# Battery-driven site carrier robot

**Who and why**
- A building-site services firm that builds and repairs its own equipment loses crew hours to carrying sacks and tools.
- It wants a four-wheeled robot carrier with an open load tray and a sensor mast, which also surveys the site as it drives.

**Volume and cost**
- 40 a year.
- Built cost of €24,000 at most, with at most €5,000 of dedicated tooling.

**Load and size**
- Payload 200 kg; own mass 120 kg.
- Flat tray floor of at least 550 x 350 mm; loads are lifted over an edge no higher than 600 mm.
- Length up to 1,200 mm, height up to 1,400 mm; passes an 850 mm doorway.
- Height up to 700 mm for the van, reached without tools.

**Driving**
- 4.5 km/h, fully loaded, through an eight-hour shift.
- Turns round in a 1,300 mm corridor.
- Climbs a 15 % ramp and holds on it without power.
- All four wheels carry load with one front wheel 65 mm above the other.
- 55 mm clear under the body.
- 48 V, to suit the firm's chargers.

**Work**
- The scanner's horizon is at least 950 mm up, clear of a load 400 mm high.
- With the tray empty, raises a rear implement of 60 kg by 40 mm.

**Safety and surroundings**
- Outdoors in rain, dust and rubble: IP54.
- An emergency stop at each end, to ISO 13850.
- One person can push a dead carrier with both hands.

**Service**
- A drive or the battery can be changed on site with hand tools.

**Shop and suppliers**
- The firm has a general workshop for machining, welding and assembly. Local suppliers offer castings, forgings, mouldings, sheet work, extrusions, printed parts, electronics and coatings.

# The design

**1. Weight on the wheels, and what scrubbing adds**

My mass estimate is 135 kg, so the loaded carrier weighs 335 kg. The tray's middle lies 104 mm behind the middle of the wheelbase, so the rear wheels take 68 % of the payload. With the carrier's own mass shared evenly, a rear wheel carries (33.8 + 68.4) × 9.81 = 1,000 N and a front wheel 640 N. The 15 % ramp needs about 570 N of thrust with 2.5 % rolling resistance, or 22 Nm at a front wheel. Turning on the spot proves harder.

**2. Turning in the corridor: skid steering**

A steered axle with 40 degrees of lock on this 564 mm wheelbase needs a circle more than 2 m across. Four driven wheels that skid round the carrier's middle need about 1,170 mm, set by the lifts' leads at the rear corners. A load moves the turning centre toward the rear wheels and widens the sweep of the nose. The price is tyre wear and torque. At a friction of 0.9, a rear wheel slips at 0.9 × 1,000 N × 0.145 m = 131 Nm, so a turn cannot ask for more.

**3. Keeping four wheels down: a swinging front axle**

A rigid frame lifts a wheel on a 65 mm step. Four sprung wheels would follow the ground, but add arms and dampers and let the loading height move. I hang both front wheels on a box that swings about one lengthwise pin. Rubber buffers touch at about 7 degrees, where the wheels differ by 2 × 305 × sin 7° = 74 mm. Steel stops end the swing at 9 degrees.

The pin is stainless, 40 mm outside and 28.3 mm inside, because the cables cross the swing through it. Half its wall is milled away where they leave. Even with half the loaded weight on the front axle, the front bush carries about 950 N at rest, 23 mm from its support: 22 Nm on 839 mm³, or 26 MPa. 304 yields at about 205 MPa, which leaves room for jolts and the side forces of a turn; the notch at the milled opening's 2 mm corners and fatigue have to be worked out. Greased bronze bushes with O-rings suit the dust.

**4. Four equal drives that come out sideways**

One motor per side with chains would have to carry a chain across the swing. Each wheel therefore gets its own cartridge:

- **Motor:** 700 W at 48 V and 4,600 rpm, through a 50:1 planetary gearbox. The wheel gets 68 Nm rated and 140 Nm peak, so a loaded turn uses peak torque for a few seconds. The gearbox allows 110 and 220 Nm.
- **Speed:** 92 rpm on the 290 mm rear tyres gives 5.0 km/h. The front tyres are 305 mm, so the controllers run the rear wheels 5 % faster.
- **Bearings:** two 6205 bearings, 26 mm apart, keep most of the wheel loads off the gearbox. If a rear wheel's whole grip of 900 N acts sideways at 145 mm, it adds 5.0 kN to the outer bearing's 1.4 kN, against a static rating of about 7.8 kN.
- **Torque path:** the hub's taper is estimated to hold 220 Nm and the gearbox clamp 150 Nm. The clamp has the least margin, an estimated 7 % over peak torque, so its slip has to be measured; a key backs it up.
- **Brake:** 1.3 Nm on the motor makes 65 Nm at the wheel, against 19 Nm on the ramp.

Four M8 screws hold each cartridge. The rear flanges stand on 8 mm plates outside the hull, which leaves 16 mm between the two cartridges.

**5. Carrying 200 kg past a thin, removable deck**

The deck needs a 340 x 380 mm opening for the battery, so it cannot also be the load floor. Four steel posts pass the tray's load to the hull. Sheet webs brace them against braking and side loads.

Two 12 mm cross bars in 6061 lie on the posts and carry the cradle's rails. Each rail seat brings 490 N, 67 mm from a post: 33 Nm. In 8 mm bars that would be about 118 MPa at the countersunk holes, and a shock that doubles it would come close to yield. Taken alone on free supports, such a bar would also sag 4.3 mm in its middle, over a 2 mm gap to the deck, and would rely on the clamped cradle to stiffen it. At 12 mm the stress is about 52 MPa and the sag 4.3 × (8/12)³ = 1.3 mm, for a tray that stands 4 mm higher.

**6. Steel where loads enter, aluminium above**

The hull and axle box are S235 sheet of 2 to 2.5 mm, with thicker plate at the pivot, drives and stops. Deck and tray are 5052, at a third of steel's density. An all-aluminium hull would save mass, but its welded joints would be weaker where wheels and pin load them, and it costs more. Cast housings or a moulded body would use up the tooling budget at 40 a year, so the shapes are folded sheet and the small covers are printed nylon.

**7. Seeing over the load, and fitting the van**

A welded frame of 20 mm tube puts the middle of the scanner's window at 1,092 mm, above a 400 mm load whose top is at 892 mm. A fixed mast would fail the van limit. This one is held by two star knobs, and its leads unplug at the computer. The height is then 601 mm.

**8. Power and stopping across a moving joint**

The 48 V, 60 Ah pack lies low between the axles. One dual motor controller sits in the hull and one in the axle box. Motor and encoder leads therefore stay on their own side; only power, bus, stop, brake, charge and lamp wires pass through the pin, in a nylon liner.

Both stop buttons act on one safety relay, which drops the drive contactors, the lifts and the brake coils. For pushing, a stay-put selector feeds the brake coils from a 0.8 Ah reserve pack: about 45 minutes at 1 A. On the 15 % ramp a loaded carrier freed in this way pulls downhill with about 490 N, and runs off if let go. The feed must therefore also pass a spring-return switch in a push handle at the tail, so that the brakes bite when the hands leave it. The model doesn't have this handle yet. Upright pushing wants it at about 1 m, but there it would bar the 600 mm loading edge and fail the van limit. How it folds or comes off without tools, where it stands on the steel hull and how its switch lead gets out have to be worked out.

**9. Raising the implement**

Two bought actuators of 500 N and 50 mm stroke stand at the rear corners. Their screws lock themselves.

**Making**
- Sheet and plate: laser-cut and folded where needed; the welded structures are built in jigs, then powder-coated.
- Pivot seats: bored in line after welding, since welding would pull finished bores out of line.
- Cradle, cage and mast: sawn square tube with laser-cut plates.
- Drive parts: turned housings in 6061, shafts and couplings in 42CrMo4, hubs in C45.
- Bezels, grilles, guards and stop box: PA12, printed from powder without moulds.
- Bought: wheels, motors, gearboxes, brakes, battery, controllers, sensors, actuators, switches and seals.

**Assembly and service**
1. Weld, bore and coat the structures; build the four cartridges on the bench.
2. Fit bushes and drives to the axle box, raise it under the nose and push the pin in from the front.
3. Draw the loom through the pin, plug it in at the belly hatch and close that with the front controller's plate.
4. Fit the rear controller, service panel units, rear drives, battery and electronics.
5. Fit flap, lifts and wheels, then deck, cage, computer, mast, cradle and tray.

For service, tray and cradle lift off together after four M8 screws. The battery comes out through the deck's opening once the deck lid, electronics plate and battery strap are off. A drive slides outward after its wheel, hub and leads are off.

**Check against the brief**
- Payload 200 kg: to be tested, because a shock that doubles the load would bend the cross bars 2.6 mm, over the 2 mm gap, if the cradle did not help. Either that help is worked out, or the bars' 2 mm washers grow to 3 mm.
- Own mass 120 kg: missed, at an estimated 135 kg. The steel hull is the main trade-off. Will the buyer accept the extra 15 kg, or pay for an aluminium hull, whose joints and saving would have to be worked out?
- Tray floor: met, about 647 x 392 mm for 550 x 350. Edge height: met, 547 of 600 mm.
- Length: met, about 1,086 of 1,200 mm over brackets and stop box. Height: met, 1,265 of 1,400 mm.
- Doorway: met, 730 mm level and about 755 mm at full swing, of 850.
- Van height: met, 601 of 700 mm without the mast.
- 4.5 km/h: met, 5.0 km/h at rated motor speed.
- Eight hours: to be tested. Nine tenths of 2,880 Wh gives 324 W; the estimated need on level ground is 143 W standing plus 158 W rolling at 4.5 km/h. That leaves 23 W for ramps and turns, whose share of a shift has to be worked out.
- Corridor: to be tested. It needs about 1,170 mm when turning about the middle, but more when a load moves the turning centre rearward. From the corridor's middle, the nose fits while that centre moves back less than about 100 mm, so its shift has to be worked out. The torque, up to 131 of 140 Nm, rests on an assumed friction.
- Ramp: met, 22 Nm to climb against 68, and 19 Nm to hold against 65.
- Uneven ground: met, 74 mm for 65 before the buffers touch.
- Clearance of 55 mm: to be tested under load. With the lifts drawn in, 65 mm stay under the front drain plug before the tyres squash. Lowered lift rods leave 59 mm. Only the loose earthing wires hang lower.
- 48 V: met.
- Scanner horizon: met, 1,092 mm for 950.
- Implement: to be tested. The lifts give 1,000 N against 589 N, and 50 mm, but an off-centre implement loads one lift and its bracket more: the lift reaches 500 N at 168 mm off centre, and the bracket's strength has to be worked out.
- IP54: to be tested, above all at the fan grilles.
- Emergency stops: one at each end, but about 300 mm up, where ISO 13850 recommends 0.6 to 1.7 m. Higher places have to be worked out, and the rest of the standard tested.
- Pushing by hand: missed until the push handle and its switch are worked out, since a freed carrier can run off on a slope. The force is also to be tested, since the gearboxes are driven backward.
- Changing a drive or battery on site: to be tested.
- Cost and tooling: not costed; a parts list has to be priced against €24,000 and €5,000. Folded sheet, sawn tube, printed covers and four equal drives serve them.

The carrier can't go into use before the push handle and the stops' height are worked out; the hull's metal waits for the buyer's answer.

design.py (build123d, millimetres) builds the pieces and their assembly, and ends with product, the parts list, where each made piece names the folder of its shop programs. Its other words: bodies: what moves as one, the first standing still; joins: how the copies of a body hold; joints: a tree, each at 0 in the pose drawn; stops: copies that meet at the end of a range; couples: gears, screws, belts and cables; rolls: how it runs on the floor; cables: drawn only; order: each copy with the way it comes from, and how far; show: about six seconds of the product at work; along: threaded on before the wire is fixed; bends: pressed aside as the other moves; carries: the load of its use; yearly: how many are made in a year; spec: the ratings, loads, sizes and flows of such a product; drives: what moves each axis; tools: tool points with their payload. Part 1 of 5:

FILE: design.py
"""Four-wheeled site carrier with a swinging front axle, a load tray and a lidar mast. The mast end (-x) is the front."""

import math
from collections import defaultdict
from contextlib import contextmanager
from copy import deepcopy
from itertools import pairwise

from build123d import *


# Sheet and plate
SKIN, SHEET, WALL, GAUGE, HEAVY, PLATE, SLAB, THICK = 1.5, 2, 2.5, 3, 4, 6, 8, 10
CLEAR = {3: 3.4, 4: 4.5, 5: 5.5, 6: 6.6, 8: 9}  # ISO 273 medium; tapped holes are drawn at the thread's size
CLINCH_HOLE = {3: 4.2, 4: 5.4, 6: 8.7}  # self-clinching nuts
FOAM, SEAL_GAP, GASKET_W, SCREW_LINE, LID_LAP = 3, 2, 5, 10, 19  # a lid bears on its M4 nuts, which leaves the foam squeezed by a third
PANEL_HOLE = 22.3  # IEC 60947-5-1
WIRE_HOLE, GROMMET_D, SLEEVE_HOLE = 7, 9, 6.2
BLANK_HOLE, DRAIN_HOLE = 9.5, 12.2
USB_SHELL, USB_L, USB_SLOT = (8.3, 2.5), 20, (20, 11)  # USB-C plug, and the slot that passes it

# Wheels
AXLE_X = 282
FRONT_R, FRONT_W = 152.5, 118
REAR_R, REAR_W = 145, 112
BEAD_R, RIM_R, RIM_HALF = 63.5, 79, 45  # five-inch rim
LUGS, LUG_HEIGHT = 14, 11
WHEEL_PCD = 76

# Drive cartridge: z runs outward from the wall that carries it
WHEEL_Z, DISC_Z, DISC_T = 65, 87, 3
SPIGOT_D, SPIGOT_Z, FLANGE_D, FLANGE_T, FLANGE_PCD = 86, -38, 118, 8, 102
NOSE_D, NOSE_Z = 62, 71
SEAT_D, BEARING_D, BEARING_W = 25, 52, 15  # 6205, seats k6 and H7
INNER_Z, OUTER_Z = 21, 47
COLLAR_Z = OUTER_Z + BEARING_W
SEAL_D, SEAL_OD, SEAL_W = 30, 47, 7  # DIN 3760
BORE_GROOVE, SHAFT_GROOVE = (55, 2.15), (23.9, 1.3)  # DIN 472 and DIN 471
RELIEF_D, RELIEF_Z, PILOT_D, PILOT_DEPTH = 54, 14, 60, 4
STUB_D, STUB_Z, STEP_Z = 22, -8, 17
HUB_Z, HUB_END, HUB_BOSS, HUB_D, HUB_T = 73, 96, 44, 94, 9
TAPER_D, TAPER, TAPER_GRIP, TAPER_Z = 26, 1 / 10, 0.03, HUB_Z - 1  # the nut draws the hub on to its taper, where friction holds 220 Nm
THREAD_D, THREAD_PITCH, UNDERCUT_D, UNDERCUT_W, SHAFT_END = 20, 1.5, 17.6, 3.5, 111
STUB_KEY, HUB_KEY = (6, 6, 22, 3.5), (8, 7, 20, 4)  # DIN 6885 A: width, height, length, depth in the shaft
STUB_KEY_Z, HUB_KEY_Z = 4.5, 84
SLIDE, PRESS, KEY_PLAY = 0.02, 0.04, 0.3  # the coupling slides on to the gearbox and is pressed cold on to the stub, with 22 kN, where it holds 240 Nm; play over a key
START_D, START_L = 21.9, 6  # on this end of the stub the coupling is started by hand, until it has found its key
PULLER_PITCH, PULLER_TAP = 34, 12  # two M6 holes in the coupling take a puller, whose spindle bears on the stub
SPACER_D, COUPLING_D, COUPLING_Z = 31, 46, -33
SLIT_W, SLIT_Z, SLIT_X = 4, -8.5, -4
PINCH_X, PINCH_Y, PINCH_Z, PINCH_SEAT, KEY_HOLE = -16, 9, (-27, -16), -10.4, 22  # two M6 screws, 14 kN each, clamp the gearbox shaft with 150 Nm
CAP_D, CAP_T, DOME_D, DOME_Z, DOME_TOP = 92, 5, 52, 105, 118
GEARBOX_D, GEARBOX_PCD, MOTOR_Z, MOTOR_SIZE, MOTOR_PCD = 85, 74, -106, 60, 70
BRAKE_Z, BRAKE_PCD, ENCODER_Z, ENCODER_PCD, ENCODER_END = -182, 48, -202, 28, -214
MOTOR_PLATE, RATIO = 104, 50

# Hull
HULL_Y, HULL_Z0, SEAM_Z, HULL_Z1 = 217, 87, 231, 318
HULL_X0, TAIL_X = -100, 485
TAIL = [(440, HULL_Z0), (TAIL_X, 140), (TAIL_X, 255), (435, HULL_Z1)]
NOSE = [(HULL_X0, SEAM_Z), (-163, 293), (-245, 314)]
NOSE_PLAN = [(-464, 98), (-428, 134), (-356, 134), (-254, HULL_Y)]
HATCH = [(-75, 183), (240, 183), (260, 163), (392, 163)]
PLINTH = [(-460, 0), (-460, 96), (-426, 130), (-354, 130), (-262, 205), (385, 205), (405, 185), (405, 0)]
PLINTH_H, BULB_H, BULB_LAP, BULB_GRIP = 34, 7, 3, 8  # the deck squeezes the seal on the plinth's edge by 2 mm
GRILLE_X, GRILLE_Z, GRILLE_L, GRILLE_H, GRILLE_T = 18, 161, 182, 80, 8
FAN, FAN_T, FAN_PITCH, FILTER_T = 60, 15, 50, 5
STRIP = [(-184, 311), (-173, 305), (46, 305), (104, 238), (340, 238)]
STRIP_W, STRIP_T, TAIL_STRIP_Z = 12, 4, 241
BRACKET_Y, BRACKET_W, BRACKET_H, BRACKET_DEPTH, BRACKET_FOOT, BRACKET_LIP = 135, 104, 44, 45, 25, 14
REAR_BRACKET_Z, FRONT_BRACKET_Z = 198, 172
LUG_T, LUG_REACH = 0.8, 28
LIFT_X, LIFT_Y, LIFT_Z, LIFT_MOTOR, LIFT_STROKE = 461, 241, 290, 33, 50
FLAP_Y, FLAP_FROM, FLAP_TO, FLAP_OPEN = 200, 6, 80, 62
LIP_L, LIP_ANGLE = 15, 50  # finger lip
CHEEK_Y, CHEEK_DEPTH = 181, 17
MOUTH_FROM, MOUTH_TO = 14, 70  # the opening behind the flap, down the slope
# Four pot magnets of 60 N give 36 N each on the flap's coated 2 mm sheet: 8.9 Nm, against 5.9 from the gasket's sponge at 33 kPa
CATCH_ROW, CATCH_D, CATCH_H, CATCH_STUD, CATCH_SPINE = 62, 13, WALL + SEAL_GAP, 8, 7
BUTTON_ROW, BUTTON_PITCH, DISPLAY_Y, HINGE_Y, HINGE_RISE, HINGE_L = 46, 37.5, 152, 140, 10, 66
LENS, DISPLAY_PITCH = (38, 11), 45
FLAP_LEAD_Z = 296  # the flap's leads pass over the service panel
FLAP_BIGHT, STOP_BIGHT = [(366, FLAP_LEAD_Z)], [(310, 255), (355, 255), (380, FLAP_LEAD_Z)]  # their slack; the thick lead of the stop button hangs in a deep loop

# Swinging axle
SWING, PIVOT_Z = 9, 180  # at the stops the tyres clear the deck by 16 mm
BOX_X0, BOX_X1, BOX_Y, BOX_Z0, BOX_Z1, BOX_BEVEL = -472, -140, 232, 73, 238, 18
BOX_EAVE = BOX_Z1 - BOX_BEVEL - 1.8
BOX = [(BOX_X0, BOX_EAVE), (BOX_X0, 140), (-405, BOX_Z0), (-200, BOX_Z0), (BOX_X1, 133), (BOX_X1, BOX_EAVE)]
LID_X, LID_Y, AXLE_HATCH = -306, 129, (252, 126)
LID_Z = BOX_Z1 + SEAL_GAP + SHEET
KNOB_X, KNOB_DROP, KNOB_TAP = -443, 30, 14
CHEEK_PLUGS, CHEEK_SCREW = [(-457, 157), (-429, 157)], (-459, 178)
PIN_D, PIN_PLAY, PIN_BORE, PIN_X0, PIN_X1, PIN_FLAT = 40, 0.08, 28.3, -420, -78, 16.5
PIN_L = PIN_X1 - PIN_X0
HEAD_D, HEAD_L = 48, 18  # the pin's head takes the axle's pull
PIN_WINDOW, WINDOW_X, WINDOW_R, PIN_NOTCH = 64, -340, 2, (6, 4)  # the loom leaves where the pin's lower half is milled away; a notch clocks the liner
LINER_D, LINER_BORE, LINER_COLLAR, LINER_LIP, LINER_END = PIN_BORE - 0.4, 24, (34, 2), 1.5, 4  # the liner stands proud of every steel edge
BUSH_D, BUSH_FLANGE, BUSH_T, BUSH_BOSS, BUSH_SPIGOT, BUSH_PCD = 50, 76, 14, 3.8, 8.5, 63
NIPPLE_NECK, NIPPLE_TURNS, GUN_HOLE = 8, (0, 75), 24  # angled nipples: the front one looks forward through a hole, the rear one to the side
BUSH_SEAT, SHIM_T = BUSH_D + 0.05, 2  # the shim under the keeper is picked for 0.4 mm of end float
RING_BORE, CORD, RING_GROOVE, RING_INSET, GREASE_GROOVE = 39.5, 2.5, (44.1, 3.3), 4.5, (42, 3)
RIB_X, HANGER_X, BOSS_D, BOSS_L = -384, -408, 60, 22
HANGER_W, HANGER_R = 48, 34
WELL_Y, WELL_MOUTH, WELL_DRAIN, WELL_WIRE_X = 48, (35, 84), 18, -440
BUFFER_Y, BUFFER_D, BUFFER_H, BUFFER_SQUEEZE = 195, 30, 20, 6  # touches at 7 degrees; steel meets steel at the end of the swing
BUFFER_X, LUG_L, LUG_Y0, LUG_Y1, LUG_DROP = (BOX_X1 + HULL_X0) / 2, 36, 160, 212, 24
STOP_L, STOP_W, STOP_Z0, STOP_Z1, STOP_WALL, STOP_ROOF = 66, 72, 205, 267, 2.5, 4
SKIRT_L, SKIRT_H = 20, 25  # the stop box runs down its post
STOP_LID_PITCH = (58, 46)

# Battery and electrics
BATTERY_X, BATTERY_L, BATTERY_W, BATTERY_H, BATTERY_GAP = 100, 234, 354, 137, 3
SIDE_PAD, STOP_H = (50, 20, 4), 26
POLE_X, POLE_Y, POLE_L, POLE_W = 80, 155, 36, 16
FLOOR_Z = HULL_Z0 + WALL
LEDGE_Z, LEDGE_W, MOUNT_H, MOUNT_Y = FLOOR_Z + BATTERY_H + SEAL_GAP, 24, 10, 105
LEDGE_X = BATTERY_L / 2 + BATTERY_GAP + 15
SHELF_Z, SHELF_L, SHELF_W = LEDGE_Z + MOUNT_H + GAUGE, 290, 250
BOARD_L, BOARD_W, BOARD_T, BOARD_R, BOARD_PITCH, STANDOFF = 130, 76, 1.6, 3, (120, 66), 8
MODULES = {"Fuse block": (90, 50, 34), "Reserve pack": (100, 44, 34), "Contactor": (50, 44, 56), "Precharge unit": (60, 28, 20), "Drive fuses": (60, 44, 34),
           "Converter": (100, 60, 34), "Safety relay": (90, 46, 60), "Network switch": (90, 60, 26), "Motor controller": (150, 80, 30), "Brake chopper": (150, 60, 24)}
SERVICE_ROW, SERVICE_DEPTH, SERVICE_TO, SERVICE_LIP, SERVICE_PITCH = 45, 31, 80, 14, 76  # the service panel lies parallel to the shut flap, just behind its switches
LEVER_SLOT, LEVER_DROP, LEVER_PITCH, LEVER_H = (58, 12), 18, 14, 14
ISOLATOR_SIZE, ISOLATOR_H, ISOLATOR_PITCH, ISOLATOR_STUDS, HANDLE_D, HANDLE_H = 46, 34, 36, 22, 36, 20
EAR = 6
BELLY_X, BELLY_HATCH, BELLY_DRAIN = (-316, 372), (92, 186), (28, 84)
RIB_W = 24

# Deck
DECK = [(-478, 100), (-435, 143), (-362, 143), (-268, 247), (432, 247), (475, 204)]
DECK_Z0, DECK_Z1 = 357, 433
DECK_H = DECK_Z1 - SHEET - DECK_Z0
DECK_MID = DECK_Z0 + DECK_H / 2
BEZEL_X, BEZEL_L, BEZEL_H, BEZEL_T = -6, 158, 62, 5
CAMERA_L, CAMERA_H, CAMERA_DEPTH, CAMERA_PITCH = 101, 25, 25, 45
WINDOW_L, WINDOW_H = 100, 16
MARKER_L, MARKER_PITCH = 114, 96
POST_D, POST_TAP, POST_Y, POST_SPIGOT, WASHER_T = 16, 20, 180, 8, 2
WEB_H, WEB_CHORD, WEB_WINDOW, FLOOR_LAP, TONGUE_X = 100, 28, (112, 64), 8, -428
DECK_PLUGS = [(402, -231), (402, 231)]
DECK_LID_X, DECK_HATCH, POCKET_WALL = 100, (340, 380), 5
BEZEL_SEAL, CAMERA_SEAL, GROOVE_W = (CAMERA_L + 9, CAMERA_H + 9), (CAMERA_L - 17, CAMERA_H - 11), 4

# Tray and cradle
BAR_X, BAR_W, BAR_Y, BAR_T = (-120, 320), 40, 215, 12
RAIL, RAIL_Y, RAIL_X0, RAIL_X1 = 30, 113, -245, 423
BAR_Z = DECK_Z1 + WASHER_T
TRAY_X0, TRAY_X1, TRAY_Y, TRAY_Z = -220, 428, 197, BAR_Z + BAR_T + THICK + RAIL + SKIN + GAUGE
FLARE, RISE, LIP_OUT, LIP_DOWN, SKEW = 101, 55, 8, 17, 5
SLOPE = math.atan2(RISE, FLARE)
PAN_Z, PAN_FLANK, RIM_ROW = TRAY_Z - GAUGE, 108, 96
HEADBOARD_Z, BACKING_Z, BACKING_Y, BACKING_H = 588, 601, 246, 38
EYE_X, RIM_SCREW_X, CRADLE_RIB_X = (-72, 260), (-111, 32, 175, 318), (-180, 200)

# Mast
TUBE, TUBE_WALL, TUBE_R = 20, 1.5, 2
CAGE_X0, CAGE_X1, CAGE_Y, CAGE_Z1, SKID_L = -435, -317, 112, 572, 160
CAGE_FOOT_X, CAGE_FOOT_Y, CAGE_SCREW_Z = (-405, -299), 88, (463, 513)
MAST_LEDGE = (25, 120)  # the mast stands on it while its knobs are out
CASE_Z0, CASE_Z1 = DECK_Z1 + PLATE, 528
CASE_PLAY = 1.5
CASE_X, CASE_L, CASE_Y = (CAGE_X0 + CAGE_X1) / 2, CAGE_X1 - CAGE_X0 + TUBE, CAGE_Y - TUBE / 2 - CASE_PLAY
DUCT_X, DUCT, DUCT_FRAME, ENTRY_H, ARCH_Y = -333, (22, 128), (38, 164), 10, 83
COMPUTER_X, COMPUTER_L, COMPUTER_Y, COMPUTER_H = -398, 82, CASE_Y - SHEET - 3, CASE_Z1 - CASE_Z0 - 2 * SHEET
PORTS, PORT_PITCH, PORT_Z, PLUG_DROP = 7, 18, 62, 26
FISHEYE_PITCH, POINT_PITCH, LOAD_CAMERA_PITCH = 26, 60, 30
SOCKETS, CASE_LID_PITCH = [(-18, -78), (-18, 78), (30, -80), (30, -58), (30, -12), (30, 12), (30, 58), (-18, 0)], (56, 64)
SILL_X0, SILL_X1, CLAMP_X, CLAMP_W, KNOB_Y, AERIAL_Y = -468, -315, -395, 30, 45, 86
MAST_Z0 = CAGE_Z1 + TUBE
UPRIGHT_X, UPRIGHT_Y, SHOULDER, HEAD_Z = -450, 58, 16, 974
TIE_Z = (795, 822)
SHIELD, SHIELD_LIP = [(133, CAGE_Z1), (133, MAST_Z0 + 8), (69, 702)], 14
HOOD_W, HOOD_H, HOOD_DEPTH = 170, 88, 28
BRACE_Y, BRACE_X, KNEE_X, KNEE_Z = 35, -335, -530, 922
BRACE_LEAN = math.degrees(math.atan2(BRACE_X - KNEE_X, KNEE_Z - MAST_Z0))
LIDAR_X, HEAD, HEAD_PITCH, PILLAR = -490, 96, 76, 40
HEAD_TOP = HEAD_Z + TUBE / 2 + PLATE
LIDAR_Z = HEAD_TOP + SHEET + PILLAR + SLAB
LIDAR_D, LIDAR_H, LIDAR_PITCH, LIDAR_PLUG, PLUG_Z = 80, 88, 40, -45, 15
GUARD_R, GUARD_H, GUARD_RIBS = 58, 96, 8
CONE_D, CONE_H, CONE_SEAT, CONE_PCD, CONE_SCREW_Z = 76, 54, 14, 56, 48
PANORAMA = (18, 45, 115)

UP, DOWN, FRONT, REAR = (0, 0, 1), (0, 0, -1), (-1, 0, 0), (1, 0, 0)
SIDES = (-1, 1)
ON, UNDER = (Align.CENTER, Align.CENTER, Align.MIN), (Align.CENTER, Align.CENTER, Align.MAX)


# ---- Drawing aids


def facing(point, normal):
    """A place on a face: z points out of it and y upward along it."""
    normal = Vector(normal).normalized()
    across = Vector(UP).cross(normal) if abs(normal.Z) < 0.999 else Vector(REAR)
    return Plane(point, x_dir=across, z_dir=normal).location


def spots(place, points, z=0):
    return [place * Pos(x, y, z) for x, y in points]


def corners(length, width):
    return [(a * length / 2, b * width / 2) for a in SIDES for b in SIDES]


def pair(pitch):
    return [(s * pitch / 2, 0) for s in SIDES]


def circle(pcd, count, first=0):
    turns = [math.radians(first + 360 * k / count) for k in range(count)]
    return [(pcd / 2 * math.cos(a), pcd / 2 * math.sin(a)) for a in turns]


def both_sides(half):
    """An outline from its half at +y."""
    return [*half, *[(x, -y, *z) for x, y, *z in reversed(half) if y]]


def both_hands(half):
    """An outline from its half at +x."""
    return [*half, *[(-x, y) for x, y in reversed(half)]]


def between(a, b, share=0.5):
    return tuple(p + (q - p) * share for p, q in zip(a, b))


def on_slope(a, b, y, share=0.5):
    """A place on the face from a to b of a side outline that runs anticlockwise."""
    x, z = between(a, b, share)
    return facing((x, y, z), (b[1] - a[1], 0, a[0] - b[0]))


def drill(places, d, depth):
    """Holes that go in along -z of each place."""
    with Locations(*places):
        Cylinder(d / 2, depth, align=UNDER, mode=Mode.SUBTRACT)


def countersink(places, thread, hole, depth):
    """Holes for ISO 10642 heads."""
    head = 2.24 * thread
    with Locations(*places):
        Cone(hole / 2, head / 2, (head - hole) / 2, align=UNDER, mode=Mode.SUBTRACT)
    drill(places, hole, depth)


def cut_out(place, face, depth):
    extrude(place * face, amount=depth, dir=-Plane(place).z_dir, mode=Mode.SUBTRACT)


def rounded(length, width, radius):
    with BuildSketch() as sketch:
        RectangleRounded(length, width, radius)
    return sketch.sketch


def slot(length, width):
    with BuildSketch() as sketch:
        SlotOverall(length, width)
    return sketch.sketch


def grown(size, by):
    return [v + 2 * by for v in size]


def opening(size):
    return rounded(*size, 10)


def lid_screws(size, along, across):
    """The screws round an opening, in so many bays each way."""
    length, width = grown(size, SCREW_LINE)
    return [(length * (a / along - 0.5), width * (b / across - 0.5)) for a in range(along + 1) for b in range(across + 1) if a in (0, along) or b in (0, across)]


def outline(points):
    with BuildSketch() as sketch:
        Polygon(*points, align=None)
    return sketch.sketch


def turned(points, mode=Mode.ADD):
    """Revolves an outline of (radius, z) about z."""
    revolve(Plane.XZ * outline(points), Axis.Z, mode=mode)


def barrel(d, z0, z1, at=(0, 0), mode=Mode.ADD):
    with Locations((*at, min(z0, z1))):
        Cylinder(d / 2, abs(z1 - z0), align=ON, mode=mode)


def block(length, width, z0, z1, radius=0, at=(0, 0), mode=Mode.ADD):
    face = rounded(length, width, radius) if radius else outline([(a * length / 2, b * width / 2) for a, b in ((-1, -1), (1, -1), (1, 1), (-1, 1))])
    extrude(Pos(*at, z0) * face, amount=z1 - z0, dir=UP, mode=mode)


def hexagon(flats, z0, z1, mode=Mode.ADD):
    extrude(Pos(0, 0, z0) * outline(circle(flats / math.cos(math.pi / 6), 6)), amount=z1 - z0, dir=UP, mode=mode)


def bent(points, t):
    """The section of a sheet that follows the points and lies to their left; the inside radius is one thickness."""
    points = [Vector(p) for p in points]
    ways = [(b - a).normalized() for a, b in pairwise(points)]
    lefts = [Vector(-w.Y, w.X) for w in ways]
    edges = [Edge.make_line(p, p + n * t) for p, n in ((points[0], lefts[0]), (points[-1], lefts[-1]))]
    for depth in (0, t):
        last = points[0] + lefts[0] * depth
        for corner, (a, b), (m, n) in zip(points[1:], pairwise(ways), pairwise(lefts)):
            turn = math.atan2(a.cross(b).Z, a.dot(b))
            radius = 2 * t if turn > 0 else -t
            centre = corner - a * radius * math.tan(turn / 2) + m * radius
            arc = [centre - v * (radius - depth) for v in (m, (m + n).normalized(), n)]
            edges += [Edge.make_line(last, arc[0]), Edge.make_three_point_arc(*arc)]
            last = arc[2]
        edges.append(Edge.make_line(last, points[-1] + lefts[-1] * depth))
    face = Face(Wire.combine(edges)[0])
    return face if face.normal_at().Z > 0 else -face


def trimmed(points, origin, way):
    """The part of an outline that lies behind origin along way."""
    kept = []
    for a, b in pairwise([*points, points[0]]):
        p, q = (a - origin).dot(way), (b - origin).dot(way)
        if p <= 0:
            kept.append(a)
        if p * q < 0:
            kept.append(a + (b - a) * (p / (p - q)))
    return kept


def folded(t, out, base, *flanges):
    """A sheet folded from the corners of its faces, with open corner reliefs. The metal lies behind base, seen from out.
    A flange is (number of the face that it hangs on, corners); its first two corners lie on the fold."""
    faces, normals, folds = [[Vector(p) for p in base]], [Vector(out).normalized()], []
    for parent, points in flanges:
        points, normal = [Vector(p) for p in points], normals[parent]
        start, along = points[0], (points[1] - points[0]).normalized()
        away = along.cross(normal)
        if sum((p - start).dot(away) for p in faces[parent]) > 0:
            away = -away
        reach = points[2] - start
        onward = (reach - along * reach.dot(along)).normalized()
        turn = math.atan2(onward.dot(normal), onward.dot(away))
        radius = t if turn > 0 else -2 * t
        setback = radius * math.tan(turn / 2)
        faces[parent] = trimmed(faces[parent], start - away * setback, away)
        faces.append(trimmed(points, start + onward * setback, -onward))
        normals.append(normal * math.cos(turn) - away * math.sin(turn))
        folds.append((parent, len(faces) - 1, start - away * setback + normal * radius, along, radius))
    solids = [Solid.extrude(Face(Wire.make_polygon(points)), normal * -t) for points, normal in zip(faces, normals)]
    for parent, child, centre, along, radius in folds:
        m, n = normals[parent], normals[child]
        spans = [[(p - centre).dot(along) for p in faces[k] if abs((p - centre).dot(along.cross(normals[k]))) < 1e-6] for k in (parent, child)]
        low, high = max(map(min, spans)), min(map(max, spans))
        first, second = ([centre + along * low - v * r for v in (m, (m + n).normalized(), n)] for r in (radius, radius + t))
        rim = [Edge.make_three_point_arc(*first), Edge.make_line(first[2], second[2]), Edge.make_three_point_arc(*second[::-1]), Edge.make_line(second[0], first[0])]
        solids.append(Solid.extrude(Face(Wire(rim)), along * (high - low)))
    return solids[0].fuse(*solids[1:], tol=1e-5).clean()


def square_tube(length, start=0, end=0, size=TUBE):
    """A tube along x with its ends mitred about z."""
    with BuildPart() as tube:
        with BuildSketch(Plane.YZ.offset(-size)):
            RectangleRounded(size, size, TUBE_R)
            RectangleRounded(size - 2 * TUBE_WALL, size - 2 * TUBE_WALL, TUBE_R - TUBE_WALL, mode=Mode.SUBTRACT)
        extrude(amount=length + 2 * size)
        for x, mitre, keep in ((0, start, Keep.TOP), (length, end, Keep.BOTTOM)):
            split(bisect_by=Plane((x, 0, 0), z_dir=(1, -math.tan(math.radians(mitre)), 0)), keep=keep)
    return tube.part


def laid(start, way, normal):
    """The place of a tube that begins at start."""
    return Plane(start, x_dir=way, z_dir=normal).location


# ---- Places that several pieces share

HERE = Location()
LEFT, RIGHT = (0, -1, 0), (0, 1, 0)
FLIP = Rot(180, 0, 0)
REAR_DRIVES = [facing((AXLE_X, s * (HULL_Y + SLAB), REAR_R), (0, s, 0)) for s in SIDES]  # 16 mm stay free between the two cartridges
FRONT_DRIVES = [facing((-AXLE_X, s * (BOX_Y + SLAB), FRONT_R), (0, s, 0)) for s in SIDES]
FLANGE_BOLTS = circle(FLANGE_PCD, 4, 45)
PINCH_SCREWS = [facing((PINCH_X, PINCH_Y, z), RIGHT) for z in PINCH_Z]
PULLER_HOLES = [Pos(0, s * PULLER_PITCH / 2, COUPLING_Z) * FLIP for s in SIDES]
KEY_WAY = Rot(0, 0, 45) * facing((SPIGOT_D / 2, 0, sum(PINCH_Z) / 2), REAR)
GRILLES = [facing((GRILLE_X, s * HULL_Y, GRILLE_Z), (0, s, 0)) for s in SIDES]
GRILLE_SCREWS = corners(GRILLE_L - 14, GRILLE_H - 16)
REAR_BRACKETS = [facing((TAIL_X, s * BRACKET_Y, REAR_BRACKET_Z), REAR) for s in SIDES]
FRONT_BRACKETS = [facing((BOX_X0, s * BRACKET_Y, FRONT_BRACKET_Z), FRONT) for s in SIDES]
BRACKET_BOLTS = corners(BRACKET_W + 30, 22)
REAR_LAMPS = [on_slope(*TAIL[:2], s * 185) for s in SIDES]
FRONT_LAMPS = [on_slope(*BOX[1:3], s * 180) for s in SIDES]
LIFT_BOLTS = [(382, 275), (410, 275), (434, 205)]
LIFT_SCREWS = [(0, -7), (0, 20)]
LIFT_WIRE, STRIP_WIRE = (412, 245), between(*STRIP[2:4])
PANEL = on_slope(*TAIL[2:], 0, 1)
FLAP = PANEL * Pos(0, 0, SEAL_GAP + SHEET)
PANEL_WINDOW = (2 * FLAP_Y - 30, MOUTH_TO - MOUTH_FROM)
PANEL_MIDDLE = Pos(0, -(MOUTH_FROM + MOUTH_TO) / 2)
HINGE_AXIS = (PANEL * Pos(0, 0, HINGE_RISE)).position
HINGES = [Pos(HINGE_AXIS + (0, s * HINGE_Y, 0)) for s in SIDES]
HINGE_SCREWS = [(-22, s * 20) for s in SIDES]
LEAF_SCREWS = [(s * 10, -26) for s in SIDES]
CATCH_BAR, CATCHES = PANEL * Pos(0, 0, -WALL), [(k * BUTTON_PITCH, -CATCH_ROW) for k in (-2.5, -0.5, 0.5, 2.5)]
DISPLAYS = spots(FLAP, [(s * DISPLAY_Y, -BUTTON_ROW) for s in SIDES])
BUSHES = [facing((RIB_X, 0, PIVOT_Z), FRONT), facing((BOX_X1, 0, PIVOT_Z), REAR)]
BUSH_BOLTS = circle(BUSH_PCD, 4, 45)
NIPPLE = facing((0, -BUSH_FLANGE / 2, BUSH_T / 2), LEFT)
NIPPLE_HEAD = Pos(0, 0, NIPPLE_NECK) * Rot(-45, 0, 0)
BOSS = facing((HULL_X0, 0, PIVOT_Z), FRONT)
SWUNG = [Pos(0, 0, PIVOT_Z) * Rot(s * SWING, 0, 0) for s in SIDES]  # the axle with that side up
WELL_WIRES = [facing((WELL_WIRE_X, s * WELL_Y, PIVOT_Z + 31), (0, s, 0)) for s in SIDES]
KEEPER_BOLTS = [(s * 18, PIVOT_Z + PIN_FLAT + 11) for s in SIDES]
KEEPER_X = HULL_X0 + PLATE + SHIM_T
AXLE_LIDS, LID_SCREWS = [Pos(LID_X, s * LID_Y, BOX_Z1) for s in SIDES], lid_screws(AXLE_HATCH, 2, 1)
DECK_LID, DECK_LID_SCREWS = Pos(DECK_LID_X, 0, DECK_Z1), lid_screws(DECK_HATCH, 2, 2)
BELLIES, BELLY_SCREWS = [Pos(x, 0, z) * FLIP for x, z in zip(BELLY_X, (BOX_Z0, HULL_Z0))], lid_screws(BELLY_HATCH, 1, 2)
STOP_POST = facing((BOX_X0, 0, PIVOT_Z), FRONT)
STOP_BOLTS, STOP_WIRES = [(s * 32, -10) for s in SIDES], [(s * 8, 31) for s in SIDES]
STOP_BOX = facing((BOX_X0 - PLATE, 0, (STOP_Z0 + STOP_Z1) / 2), FRONT)
STOP_SCREWS = [(s * (STOP_W / 2 - 7), 22) for s in SIDES]
CONTROLLERS = [belly * Pos(0, 0, SEAL_GAP) * FLIP * Rot(0, 0, s * 90) for belly, s in zip(BELLIES, SIDES)]
SHELF = Pos(BATTERY_X, 0, SHELF_Z)
SHELF_PLAN = {"Drive fuses": [(-80, 88)], "Contactor": [(85, 88), (5, 88)], "Precharge unit": [(45, 50)], "Converter": [(-65, 10)], "Safety relay": [(70, 10)], "Network switch": [(70, -80)]}
SERVICE = PANEL * Pos(0, -SERVICE_ROW, -SERVICE_DEPTH)
RELEASE_Y = -DISPLAY_Y  # both handles stand in the ends of the opening, where the flap carries nothing deep
SERVICE_PLAN = {"Isolator": (DISPLAY_Y, corners(ISOLATOR_PITCH, ISOLATOR_PITCH)), "Fuse block": (1.5 * BUTTON_PITCH, pair(SERVICE_PITCH)), "Reserve pack": (-60, pair(SERVICE_PITCH))}
RELEASE = SERVICE * Pos(RELEASE_Y, 0)
CHOPPER = facing((HULL_X0 + PLATE, 118, 150), REAR)
BOARD_AT = (-62, -78)
BOARD_PLUGS = {name: (pitch * (k - (len(row) - 1) / 2), y) for y, pitch, row in (
    (31, 15.5, ("supply", "stop", "front bus", "rear bus", "battery", "computer", "panel")),
    (-31, 14, ("fans", "markers", "strips", "lamps", "safe", "brakes", "left lift", "right lift"))) for k, name in enumerate(row)}
POSTS = [(x, s * POST_Y) for x in BAR_X for s in SIDES] + [(x, s * CAGE_FOOT_Y) for x in CAGE_FOOT_X for s in SIDES]
DECK_WALLS = [Pos(0, 0, DECK_MID) * FLIP, Pos(0, 0, DECK_MID)]
SIDE_BEZEL = facing((BEZEL_X, DECK[3][1], 0), RIGHT)
DECK_FRONT, DECK_TAIL = facing((DECK[0][0], 0, DECK_MID), FRONT), facing((DECK[-1][0], 0, DECK_MID), REAR)
BEZEL_SCREWS = [(x, s * 24.5) for x in (-58, 0, 58) for s in SIDES] + pair(BEZEL_L - 13)
MARKER = facing((*between(DECK[2], DECK[3]), 0), (DECK[2][1] - DECK[3][1], DECK[3][0] - DECK[2][0], 0))
TRAY_SCREWS = [(x + a, s * RAIL_Y + b) for x in (92, 332) for s in SIDES for a, b in corners(24, 56)] + [(-170, s * 85) for s in SIDES]
HEADBOARD_SCREWS = spots(facing((TRAY_X0, 0, HEADBOARD_Z - 10), REAR), [(k * RAIL_Y, 0) for k in range(-2, 3)])
CASE_SCREWS = [facing((x, s * (CAGE_Y + TUBE / 2), z), (0, s, 0)) for s in SIDES for x in (CAGE_X0, CAGE_X1) for z in CAGE_SCREW_Z]
COMPUTER = Pos(COMPUTER_X, 0, CASE_Z0 + SHEET)
PORT_PLACES = [facing((COMPUTER_L / 2, PORT_PITCH * (k - PORTS // 2), PORT_Z), REAR) for k in range(PORTS)]
ENTRY_SCREWS = corners(20, DUCT_FRAME[1] - 14)
COMPUTER_SCREWS = [facing((x, s * COMPUTER_Y, 17), (0, s, 0)) for s in SIDES for x in (-12, 26)]
COMPUTER_SLEEVES = [COMPUTER * p * Pos(0, 0, CASE_Y - COMPUTER_Y) for p in COMPUTER_SCREWS]
HOOD = facing((CASE_X - CASE_L / 2, 0, 484), FRONT)
HOOD_SCREWS = corners(124, 58)
HOOD_SIDE_SCREWS = [facing((s * (HOOD_W / 2 - 2.5), 8 - HOOD_H / 2, 9), (s, 0, 0)) for s in SIDES]
INERTIAL_SCREWS = [(0, s * 33) for s in SIDES]
ACCESS_POINT = facing((SILL_X0, 0, 657), FRONT)
CONE_SCREWS = [facing((0, s * (PANORAMA[1] / 2 + 6.5), CONE_SCREW_Z), (0, s, 0)) for s in SIDES]


def on_flank(x, side):
    """A place on the tray's sloping side, in the row of its rim screws."""
    return facing((x, side * (TRAY_Y + RIM_ROW * math.cos(SLOPE)), TRAY_Z + RIM_ROW * math.sin(SLOPE)), (0, -side * math.sin(SLOPE), math.cos(SLOPE)))


def ears(name):
    return pair(MODULES[name][0] + 2 * EAR)


FAN_SCREWS = corners(FAN_PITCH, FAN_PITCH)
LEDGE_SCREWS = [(LEDGE_X, y) for y in (-MOUNT_Y, 0, MOUNT_Y)]
MODULE_SCREWS = [p for name, plan in SHELF_PLAN.items() for at in plan for p in spots(Pos(at), ears(name))]
HINGE_NUTS = [p for h in HINGES for p in spots(h, HINGE_SCREWS, HULL_Z1 - HINGE_AXIS.Z)]
RIM_SCREWS = [on_flank(x, s) for s in SIDES for x in RIM_SCREW_X]
EYES = [on_flank(x, s) * Pos(0, 0, -GAUGE - SKIN) * FLIP for s in SIDES for x in EYE_X]


# ---- Hull


def drive_holes(drives):
    for drive in drives:
        drill([drive], SPIGOT_D + 0.5, 12)
        drill(spots(drive, FLANGE_BOLTS), CLEAR[8], 12)


def hatch(place, size, screws, t):
    cut_out(place, opening(size), t)
    drill(spots(place, screws), CLINCH_HOLE[4], t)


def lid_blank(size, screws, t):
    block(*grown(size, LID_LAP), 0, t, 4)
    drill(spots(HERE, screws, t), CLEAR[4], t)


def gasket(size):
    with BuildPart() as ring:  # closed-cell foam, drawn at its free thickness
        block(*grown(size, GASKET_W), 0, FOAM, 10 + GASKET_W)
        cut_out(Pos(0, 0, FOAM), opening(size), FOAM)
    return ring.part


def make_hull_tub():
    side = [(HULL_X0, HULL_Z0), *TAIL[:2], (TAIL_X, SEAM_Z), (HULL_X0, SEAM_Z)]
    floor = both_sides([(HULL_X0, HULL_Y, HULL_Z0), (TAIL[0][0] - 2, HULL_Y, HULL_Z0)])
    with BuildPart() as tub:
        add(folded(WALL, DOWN, floor, *[(0, [(x, s * HULL_Y, z) for x, z in side]) for s in SIDES]))
        drive_holes(REAR_DRIVES)
        drill(GRILLES, FAN - 4, WALL)  # fan throats
        drill([p for g in GRILLES for p in spots(g, GRILLE_SCREWS + FAN_SCREWS)], CLINCH_HOLE[4], WALL)
        drill([facing((x, s * HULL_Y, z), (0, s, 0)) for s in SIDES for x, z in LIFT_BOLTS if z < SEAM_Z], CLINCH_HOLE[6], WALL)
        hatch(BELLIES[1], BELLY_HATCH, BELLY_SCREWS, WALL)
    return tub.part


def make_tail_plate():
    with BuildPart() as tail:
        extrude(Plane.XZ * bent(TAIL, WALL), amount=HULL_Y - WALL - 0.1, both=True)
        cut_out(PANEL * PANEL_MIDDLE, opening(PANEL_WINDOW), WALL)
        drill([p for b in REAR_BRACKETS for p in spots(b, BRACKET_BOLTS)], CLINCH_HOLE[6], WALL)
        drill(REAR_LAMPS, PANEL_HOLE, WALL)
        drill([facing((TAIL_X, 0, TAIL_STRIP_Z), REAR)], WIRE_HOLE, WALL)
    return tail.part


def make_catch_bar():
    tooth = CATCH_D + 1
    with BuildPart() as bar:  # welded under the sill; its teeth carry the magnets, between the flap's switches
        with BuildSketch():
            with Locations((0, -MOUTH_TO - CATCH_SPINE / 2)):
                Rectangle(2 * CATCHES[-1][0] + 2 * tooth, CATCH_SPINE)
            with Locations(*[(x, y + tooth / 2) for x, y in CATCHES]):
                RectangleRounded(tooth, MOUTH_TO + CATCH_SPINE - CATCH_ROW + tooth / 2 - 1, 5, align=(Align.CENTER, Align.MAX))
        extrude(amount=-PLATE)
        drill(spots(HERE, CATCHES), 5, PLATE)
    return bar.part


def make_hull_cover():
    side = [TAIL[3], (NOSE[2][0], HULL_Z1), (NOSE[2][0], NOSE[2][1] - 8), NOSE[1], NOSE[0], (TAIL_X, SEAM_Z), TAIL[2]]
    top = both_sides([(x, y, HULL_Z1) for x, y in [*NOSE_PLAN, (TAIL[3][0] - 2, HULL_Y)]])
    level = Pos(0, 0, HULL_Z1)
    with BuildPart() as cover:
        add(folded(SHEET, UP, top, *[(0, [(x, s * HULL_Y, z) for x, z in side]) for s in SIDES]))
        with BuildSketch(level) as mouth:
            Polygon(*both_sides(HATCH)[::-1], align=None)
            fillet(mouth.vertices(), 10)
        extrude(amount=SHEET, dir=DOWN, mode=Mode.SUBTRACT)
        drill(HINGE_NUTS, CLINCH_HOLE[4], SHEET)
        drill(spots(level, POSTS), POST_SPIGOT + 0.2, SHEET)
        drill([level * Pos(KNOB_X, 0)], CLEAR[6], SHEET)
        for s in SIDES:
            drill([facing((x, s * HULL_Y, z), (0, s, 0)) for x, z in LIFT_BOLTS if z > SEAM_Z], CLINCH_HOLE[6], SHEET)
            drill([facing((x, s * HULL_Y, z), (0, s, 0)) for x, z in (LIFT_WIRE, STRIP_WIRE)], GROMMET_D, SHEET)
    return cover.part


def make_nose_floor():
    with BuildPart() as floor:
        extrude(Plane.XZ * bent(NOSE[::-1], SHEET), amount=HULL_Y - SHEET - 0.1, both=True)
        for s in SIDES:
            cut_out(on_slope(NOSE[2], NOSE[1], s * HULL_Y, 0), rounded(9, 24, 1), SHEET)
    return floor.part


def make_bulkhead():
    half = HULL_Y - WALL - 0.1
    with BuildPart() as bulkhead:
        with BuildSketch():
            Polygon(*both_hands([(half - 4, FLOOR_Z), (half, FLOOR_Z + 4), (half, SEAM_Z)]), align=None)
            with Locations((0, PIVOT_Z)):
                Circle(PIN_D / 2 + 0.5, mode=Mode.SUBTRACT)
        extrude(amount=PLATE)
        drill(spots(HERE, KEEPER_BOLTS, PLATE), 6, PLATE)
        drill(spots(Pos(CHOPPER.position.Y, CHOPPER.position.Z), ears("Brake chopper"), PLATE), 4, PLATE)
    return bulkhead.part


def groove_in_bore(groove, z):
    d, width = groove
    barrel(d, z - width / 2, z + width / 2, mode=Mode.SUBTRACT)


def make_pivot_boss():
    bore, r = PIN_D / 2, BOSS_D / 2
    with BuildPart() as boss:  # bored in line with the hanger after welding
        turned([(bore, 0), (r, 0), (r, BOSS_L - 1), (r - 1, BOSS_L), (bore + 1, BOSS_L), (bore, BOSS_L - 1)])
        groove_in_bore(RING_GROOVE, BOSS_L - RING_INSET)
    return boss.part


def make_hanger():
    height = HULL_Z1 - SHEET - PIVOT_Z
    with BuildPart() as hanger:
        with BuildSketch():
            Circle(HANGER_R)
            Polygon(*both_hands([(HANGER_W / 2, 0), (HANGER_W / 2, height)]), align=None)
            Circle(HEAD_D / 2, mode=Mode.SUBTRACT)
        extrude(amount=SLAB)
    return hanger.part


def make_keel():
    low, top = LID_Z + 11, HULL_Z1 - SHEET
    toe = between(NOSE[0], NOSE[1], (low - NOSE[0][1]) / (NOSE[1][1] - NOSE[0][1]))
    with BuildPart() as keel:
        with BuildSketch():
            Polygon((HANGER_X, low), toe, NOSE[1], NOSE[2], (NOSE[2][0], top), (HANGER_X, top), align=None)
        extrude(amount=PLATE / 2, both=True)
    return keel.part


def make_inner_keel():
    tip, top, x = between(NOSE[2], NOSE[1], 0.25), HULL_Z1 - SHEET, HULL_X0 + PLATE
    floor = bent(NOSE[::-1], SHEET)
    with BuildPart() as keel:  # carries the keel on to the bulkhead
        with BuildSketch():
            Polygon((tip[0], top), tip, NOSE[1], NOSE[0], (x, SEAM_Z), (x, top), align=None)
            add(floor, mode=Mode.SUBTRACT)
        extrude(amount=PLATE / 2, both=True)
    return keel.part


def make_nose_strut():
    low, top, reach = LID_Z + 9, HULL_Z1 - SHEET, 155
    with BuildPart() as strut:
        with BuildSketch():
            Polygon((0, low), (reach, top - 3), (reach, top), (reach - 30, top), (0, low + 12), align=None)
        extrude(amount=PLATE / 2, both=True)
    return strut.part


def make_plinth_wall():
    with BuildPart() as wall:
        extrude(bent(PLINTH[::-1], SHEET), amount=PLINTH_H / 2, both=True)
    return wall.part


def plinth_plan(by):
    with BuildSketch() as plan:
        Polygon(*both_sides(PLINTH[1:-1]), align=None)
        offset(amount=by, kind=Kind.INTERSECTION)
    return plan.sketch


def make_plinth_seal():
    with BuildPart() as seal:  # drawn at its free height
        with BuildSketch(Plane.XY.offset(-BULB_GRIP)):
            add(plinth_plan(BULB_LAP))
            add(plinth_plan(-SHEET - BULB_LAP), mode=Mode.SUBTRACT)
        extrude(amount=BULB_GRIP + BULB_H, dir=UP)
        chamfer(seal.edges().group_by(Axis.Z)[-1], 2)
        for turn in (HERE, FLIP):
            extrude(Pos(0, 0, -BULB_GRIP) * turn * bent(PLINTH[::-1], SHEET), amount=BULB_GRIP, dir=UP, mode=Mode.SUBTRACT)
    return seal.part


def make_deck_post():
    height = DECK_Z1 - SHEET - HULL_Z1
    with BuildPart() as post:
        Cylinder(POST_D / 2, height, align=UNDER)
        chamfer(post.edges().filter_by(GeomType.CIRCLE).sort_by(Axis.Z)[-1], 0.5)
        barrel(POST_SPIGOT, -height, -height - SHEET)
        turned([(0, 0), (4, 0), (4, -POST_TAP), (3.4, -POST_TAP), (3.4, -POST_TAP - 5), (0, -POST_TAP - 6.2)], Mode.SUBTRACT)
    return post.part


def make_side_web():
    length = BAR_X[1] - BAR_X[0] + POST_D
    with BuildPart() as web:  # braces two tray posts against braking
        with BuildSketch():
            Rectangle(length, WEB_H)
            with GridLocations(WEB_WINDOW[0] + WEB_CHORD, 0, 3, 1):
                RectangleRounded(*WEB_WINDOW, 20, mode=Mode.SUBTRACT)
        extrude(amount=SHEET / 2, both=True)
    return web.part

def make_cross_web():
    width, leg = 2 * POST_Y - POST_D, 40
    with BuildPart() as web:  # braces two tray posts sideways
        with BuildSketch():
            Rectangle(width, WEB_H)
            with Locations((0, -2 * WEB_CHORD)):
                RectangleRounded(width - 2 * leg, WEB_H + 2 * WEB_CHORD, 20, mode=Mode.SUBTRACT)
        extrude(amount=SHEET / 2, both=True)
    return web.part


def make_service_panel():
    half, top, low = HULL_Y - SHEET - 0.1, SERVICE_ROW - MOUTH_FROM, SERVICE_ROW - SERVICE_TO
    face = [(x, y, 0) for x, y in both_hands([(half, low), (half, top)])]
    lip = [(-FLAP_Y, top, 0), (FLAP_Y, top, 0), (FLAP_Y, top, -SERVICE_LIP), (-FLAP_Y, top, -SERVICE_LIP)]
    with BuildPart() as panel:  # isolator, breakers and brake release; the flap's leads pass over its folded edge
        add(folded(SHEET, UP, face, (0, lip)))
        cut_out(Pos(SERVICE_PLAN["Fuse block"][0], -LEVER_DROP), rounded(*LEVER_SLOT, 2), SHEET)
        drill([Pos(SERVICE_PLAN["Isolator"][0], 0)], HANDLE_D + 1, SHEET)
        drill([Pos(RELEASE_Y, 0)], PANEL_HOLE, SHEET)
        drill([p for y, screws in SERVICE_PLAN.values() for p in spots(Pos(y, 0), screws)], CLEAR[4], SHEET)
    return panel.part


def make_post_gusset():
    with BuildPart() as gusset:
        with BuildSketch():
            Polygon((-3, 0), (-46, 0), (-46, -5), (-5, -46), (0, -46), (0, -3), align=None)
        extrude(amount=WALL / 2, both=True)
    return gusset.part


def make_wall_rib():
    height = HULL_Z1 - SHEET - FLOOR_Z
    with BuildPart() as rib:  # takes the rear wheel's moment to floor and cover
        with BuildSketch():
            Polygon((-RIB_W, 0), (-4, 0), (0, 4), (0, height - 4), (-4, height), (-RIB_W, height), align=None)
        extrude(amount=WALL / 2, both=True)
    return rib.part


def make_buffer_lug():
    with BuildPart() as lug:
        block(LUG_L, LUG_Y1 - LUG_Y0, -THICK / 2, THICK / 2)
        drill([Pos(BUFFER_X - HULL_X0 + LUG_L / 2, BUFFER_Y - (LUG_Y0 + LUG_Y1) / 2, THICK / 2)], 8, THICK)
    return lug.part


def make_stop_block():
    with BuildPart() as stop:
        block(LUG_L, BUFFER_H - BUFFER_SQUEEZE, -THICK / 2, THICK / 2)
    return stop.part


def make_stop_lug():
    with BuildPart() as lug:
        block(LUG_L, LUG_Y1 - LUG_Y0, 0, THICK)
    return lug.part


def make_belly_plate():
    with BuildPart() as plate:  # carries and cools a motor controller
        lid_blank(BELLY_HATCH, BELLY_SCREWS, GAUGE)
        drill(spots(Rot(0, 0, 90), ears("Motor controller"), GAUGE), CLINCH_HOLE[4], GAUGE)
        drill([Pos(*BELLY_DRAIN, GAUGE)], DRAIN_HOLE, GAUGE)
    return plate.part


def make_belly_gasket():
    return gasket(BELLY_HATCH)


def make_battery_stop():
    with BuildPart() as stop:
        with BuildSketch():
            Polygon(*both_hands([(50, 0), (35, STOP_H)]), align=None)
        extrude(amount=PLATE / 2, both=True)
    return stop.part


def make_battery_pad():
    with BuildPart() as pad:
        block(30, 36, -FOAM, 0, 3)
    return pad.part


def make_side_pad():
    length, width, t = SIDE_PAD
    with BuildPart() as pad:
        block(length, width, 0, t, 3)
    return pad.part


def make_motor_plate():
    with BuildPart() as plate:
        with BuildSketch():
            RectangleRounded(MOTOR_PLATE, MOTOR_PLATE, 14)
            Circle(SPIGOT_D / 2 + 0.15, mode=Mode.SUBTRACT)
        extrude(amount=-SLAB)
        drill(spots(HERE, FLANGE_BOLTS), 8, SLAB)
    return plate.part


def make_battery_wall():
    x = BATTERY_L / 2 + BATTERY_GAP
    with BuildPart() as wall:
        extrude(Plane.XZ * bent([(x + SHEET + LEDGE_W, LEDGE_Z), (x, LEDGE_Z), (x, FLOOR_Z)], SHEET), amount=BATTERY_W / 2 + BATTERY_GAP + 10, both=True)
        cut_out(facing((x, 0, 166), FRONT), rounded(2 * MOUNT_Y + 70, 96, 10), SHEET)
        drill(spots(HERE, LEDGE_SCREWS, LEDGE_Z), CLINCH_HOLE[4], SHEET)
    return wall.part


def make_battery_strap():
    with BuildPart() as strap:
        block(2 * LEDGE_X + 18, 40, 0, SHEET, 4)
        drill(spots(HERE, pair(2 * LEDGE_X), SHEET), CLEAR[4], SHEET)
    return strap.part


def make_electronics_plate():
    with BuildPart() as plate:
        block(SHELF_L, SHELF_W, -GAUGE, 0, 8)
        drill(spots(HERE, corners(2 * LEDGE_X, 2 * MOUNT_Y)), CLEAR[4], GAUGE)
        drill(MODULE_SCREWS, CLINCH_HOLE[4], GAUGE)
        drill(spots(Pos(BOARD_AT), corners(*BOARD_PITCH)), CLINCH_HOLE[3], GAUGE)
    return plate.part


def make_vehicle_board():
    with BuildPart() as board:
        block(BOARD_L, BOARD_W, 0, BOARD_T, BOARD_R)
        drill(spots(HERE, corners(*BOARD_PITCH), BOARD_T), 3.2, BOARD_T)
    return board.part


def make_grille():
    rows, pitch, bar, length = 9, 6, 3, 36
    half = (4 * length + 3 * bar) / 2
    with BuildPart() as grille:
        block(GRILLE_L, GRILLE_H, 0, GRILLE_T, 6)
        chamfer(grille.edges().group_by(Axis.Z)[-1], 2)
        block(2 * half + 3, rows * pitch + 4, 0, FILTER_T, 3, mode=Mode.SUBTRACT)
        with BuildSketch(Plane.XY.offset(GRILLE_T)):
            for row in range(rows):
                for k in range(4 + row % 2):
                    start = -half + (k - row % 2 / 2) * (length + bar)
                    a, b = max(start, -half), min(start + length, half)
                    with Locations(((a + b) / 2, (row - rows // 2) * pitch)):
                        SlotOverall(b - a, 3)
        extrude(amount=-GRILLE_T, mode=Mode.SUBTRACT)
        drill(spots(HERE, GRILLE_SCREWS, GRILLE_T), 8, 2)
        drill(spots(HERE, GRILLE_SCREWS, GRILLE_T), CLEAR[4], GRILLE_T)
    return grille.part


def make_filter_mat():
    with BuildPart() as mat:
        block(GRILLE_L - 27, GRILLE_H - 23, 0, FILTER_T, 3)
    return mat.part


def make_slotted_bracket():
    half, foot = BRACKET_W / 2, BRACKET_W / 2 + BRACKET_FOOT
    section = [(foot, HEAVY), (half, HEAVY), (half, BRACKET_DEPTH), (-half, BRACKET_DEPTH), (-half, HEAVY), (-foot, HEAVY)]
    with BuildPart() as bracket:
        extrude(Plane.XZ * bent(section, HEAVY), amount=BRACKET_H / 2, both=True)
        fillet(bracket.edges().filter_by(Axis.Z).filter_by(lambda e: abs(e.center().X) > foot - 0.1), 5)
        lean = math.radians(45)
        lip = [(1 - BRACKET_H / 2, BRACKET_DEPTH), (-BRACKET_H / 2 - 4, BRACKET_DEPTH), (-BRACKET_H / 2 - 4 - BRACKET_LIP * math.cos(lean), BRACKET_DEPTH + BRACKET_LIP * math.sin(lean))]
        extrude(Plane.YZ * bent(lip, HEAVY), amount=half - 3 * HEAVY, both=True)
        for place in spots(HERE, pair(40), BRACKET_DEPTH):
            cut_out(place, rounded(32, 24, 5), HEAVY)  # two thicknesses from the bends
        drill(spots(HERE, BRACKET_BOLTS, HEAVY), CLEAR[6], HEAVY)
    return bracket.part


def make_right_lift_bracket():
    x0, x1, x2, z0, z1 = 372, 424, LIFT_X + 22, 190, 262
    web = [(x0, LIFT_Z), (x2, LIFT_Z), (x2, z0), (x1, z0), (x1, z1), (x0, z1)]
    top = [(x1, HULL_Y, LIFT_Z), (x2, HULL_Y, LIFT_Z), (x2, LIFT_Y + 29, LIFT_Z), (x1, LIFT_Y + 29, LIFT_Z)]
    back = [(x2, HULL_Y, z0), (x2, HULL_Y, LIFT_Z - GAUGE - 0.5), (x2, LIFT_Y + 20, LIFT_Z - GAUGE - 0.5), (x2, LIFT_Y + 20, z0)]
    with BuildPart() as bracket:
        add(folded(GAUGE, LEFT, [(x, HULL_Y, z) for x, z in web], (0, top), (0, back)))
        drill([facing((x, HULL_Y, z), LEFT) for x, z in LIFT_BOLTS], CLEAR[6], GAUGE)
        head = Pos(LIFT_X, LIFT_Y, LIFT_Z)
        drill([head * Pos(0, 6.5)], 12.3, GAUGE)
        drill(spots(head, LIFT_SCREWS), CLEAR[4], GAUGE)
        for k in range(3):
            way = 1 - 2 * (k % 2)
            cut_out(facing((x2, LIFT_Y + 2, z0 + 22 + 27 * k), REAR), outline([(-11 * way, -13), (11 * way, -3), (11 * way, 3), (-11 * way, 13)]), GAUGE)
    return bracket.part


def make_left_lift_bracket():
    right = make_right_lift_bracket()
    with BuildPart() as bracket:
        add(right)
        mirror(about=Plane.XZ, mode=Mode.REPLACE)
    return bracket.part


def make_flap():
    lip = math.radians(LIP_ANGLE)
    section = [(-FLAP_FROM, 0), (-FLAP_TO, 0), (-FLAP_TO - LIP_L * math.cos(lip), LIP_L * math.sin(lip))]
    with BuildPart() as flap:
        extrude(Plane.YZ * bent(section, SHEET), amount=FLAP_Y, both=True)
        ends = flap.edges().filter_by(lambda e: abs(e.length - SHEET) < 0.01).group_by(Axis.Y)
        fillet(ends[0] + ends[-1], 4)
        drill(spots(HERE, [(k * BUTTON_PITCH, -BUTTON_ROW) for k in range(-3, 4)]), PANEL_HOLE, SHEET)
        for s in SIDES:
            cut_out(display := Pos(s * DISPLAY_Y, -BUTTON_ROW), rounded(*grown(LENS, 0.2), 1), SHEET)
            drill(spots(display, pair(DISPLAY_PITCH)), CLEAR[3], SHEET)
            drill(spots(Pos(s * HINGE_Y, 0), LEAF_SCREWS), CLINCH_HOLE[4], SHEET)
    return flap.part


def make_flap_cheek():
    with BuildPart() as cheek:  # short enough to pass the opening in the tail
        with BuildSketch():
            Polygon((-24, -SHEET), (-66, -SHEET), (-60, -CHEEK_DEPTH), (-26, -CHEEK_DEPTH), align=None)
        extrude(amount=SHEET / 2, both=True)
    return cheek.part


def make_flap_gasket():
    return gasket(PANEL_WINDOW)


# ---- Swinging axle


def make_axle_tub():
    with BuildPart() as tub:
        extrude(Plane.XZ * bent(BOX, WALL), amount=BOX_Y - WALL, both=True)
        drill([BUSHES[1]], BUSH_D + 0.5, WALL)
        drill(spots(BUSHES[1], BUSH_BOLTS), CLEAR[6], WALL)
        drill([STOP_POST], HEAD_D + 2, WALL)  # the pin goes in here
        drill([Pos(RIB_X - WELL_DRAIN / 2, 0, BOX_Z0) * FLIP], WELL_DRAIN, WALL)  # drains the well
        drill([BUSHES[0] * NIPPLE * NIPPLE_HEAD * Pos(0, 0, 60)], GUN_HOLE, 20)  # admits a grease gun, in line with the front nipple
        drill(spots(STOP_POST, STOP_WIRES), GROMMET_D, WALL)
        drill(spots(STOP_POST, STOP_BOLTS) + [p for b in FRONT_BRACKETS for p in spots(b, BRACKET_BOLTS)], CLINCH_HOLE[6], WALL)
        drill(FRONT_LAMPS, PANEL_HOLE, WALL)
        hatch(BELLIES[0], BELLY_HATCH, BELLY_SCREWS, WALL)
    return tub.part


def make_axle_cheek():
    with BuildPart() as cheek:
        with BuildSketch():
            Polygon(*BOX, align=None)
        extrude(amount=WALL / 2, both=True)
        drive_holes([Pos(-AXLE_X, FRONT_R, WALL)])
        drill(spots(HERE, CHEEK_PLUGS, WALL / 2), BLANK_HOLE, WALL)
        drill([Pos(*CHEEK_SCREW, WALL / 2)], 3, WALL)
    return cheek.part


def make_axle_top():
    x0, x1, y = BOX_X0 + BOX_BEVEL, BOX_X1 - BOX_BEVEL, BOX_Y - BOX_BEVEL
    top = [Vector(*p, BOX_Z1) for p in both_sides([(x0, y), (x1, y)])]
    bevels = []
    for a, b in pairwise([*top, top[0]]):
        along = (b - a).normalized()
        drop = (Vector(UP).cross(along) + DOWN) * BOX_BEVEL
        bevels.append((0, [a + along * 2, b - along * 2, b + drop + along * (BOX_BEVEL - 2), a + drop - along * (BOX_BEVEL - 2)]))
    with BuildPart() as frame:
        add(folded(WALL, UP, top, *bevels))
        for lid in AXLE_LIDS:
            hatch(lid, AXLE_HATCH, LID_SCREWS, WALL)
        cut_out(Pos(RIB_X - 1 - WELL_MOUTH[0] / 2, 0, BOX_Z1), rounded(*WELL_MOUTH, 3), WALL)
    return frame.part


def make_axle_lid():
    with BuildPart() as lid:
        lid_blank(AXLE_HATCH, LID_SCREWS, SHEET)
    return lid.part


def make_lid_gasket():
    return gasket(AXLE_HATCH)


def make_well_plate():
    """Carries the front bush. With its two sides it walls the hanger off from the dry box."""
    floor, roof = BOX_Z0 + WALL - PIVOT_Z, BOX_Z1 - WALL - PIVOT_Z
    with BuildPart() as plate:
        block(2 * WELL_Y, roof - floor, -HEAVY, 0, at=(0, (floor + roof) / 2))
        drill([HERE], BUSH_SEAT, HEAVY)
        drill(spots(HERE, BUSH_BOLTS), CLEAR[6], HEAVY)
    return plate.part


def make_well_side():
    front, floor, roof, inset = BOX_X0 + WALL, BOX_Z0 + WALL, BOX_Z1 - WALL, WALL * math.tan(math.pi / 8) + 0.5
    with BuildPart() as side:
        with BuildSketch():
            Polygon((RIB_X, floor), (RIB_X, roof), (BOX_X0 + BOX_BEVEL + inset, roof), (front, BOX_Z1 - BOX_BEVEL - inset), (front, BOX[1][1] + inset), (BOX[2][0] + inset, floor), align=None)
        extrude(amount=WALL / 2, both=True)
        drill([Pos(WELL_WIRE_X, WELL_WIRES[0].position.Z, WALL / 2)], GROMMET_D, WALL)
    return side.part


def make_axle_rib():
    half = BOX_Y - WALL
    with BuildPart() as rib:
        with BuildSketch():
            Polygon(*both_hands([(45, -38), (100, 10), (LUG_Y0 - 30, 10), (LUG_Y0, -36), (half, -36), (half, 36)]), align=None)
            Circle(BUSH_SEAT / 2, mode=Mode.SUBTRACT)
        extrude(amount=-PLATE)
        drill(spots(HERE, BUSH_BOLTS), CLEAR[6], PLATE)
    return rib.part


def make_pivot_bush():
    bore, body, end = PIN_D / 2, BUSH_D / 2, BUSH_T + BUSH_BOSS
    with BuildPart() as bush:
        turned([(bore + 0.5, -BUSH_SPIGOT), (body - 0.5, -BUSH_SPIGOT), (body, 0.5 - BUSH_SPIGOT), (body, 0), (BUSH_FLANGE / 2, 0), (BUSH_FLANGE / 2, BUSH_T),
                (body, BUSH_T), (body, end), (bore + 0.5, end), (bore, end - 0.5), (bore, 0.5 - BUSH_SPIGOT)])
        groove_in_bore(RING_GROOVE, end - RING_INSET)
        groove_in_bore(GREASE_GROOVE, BUSH_T / 2)
        drill(spots(HERE, BUSH_BOLTS, BUSH_T), 6, BUSH_T)
        drill([NIPPLE], 5, BUSH_FLANGE / 2)
        drill([NIPPLE], 6, 9)
    return bush.part
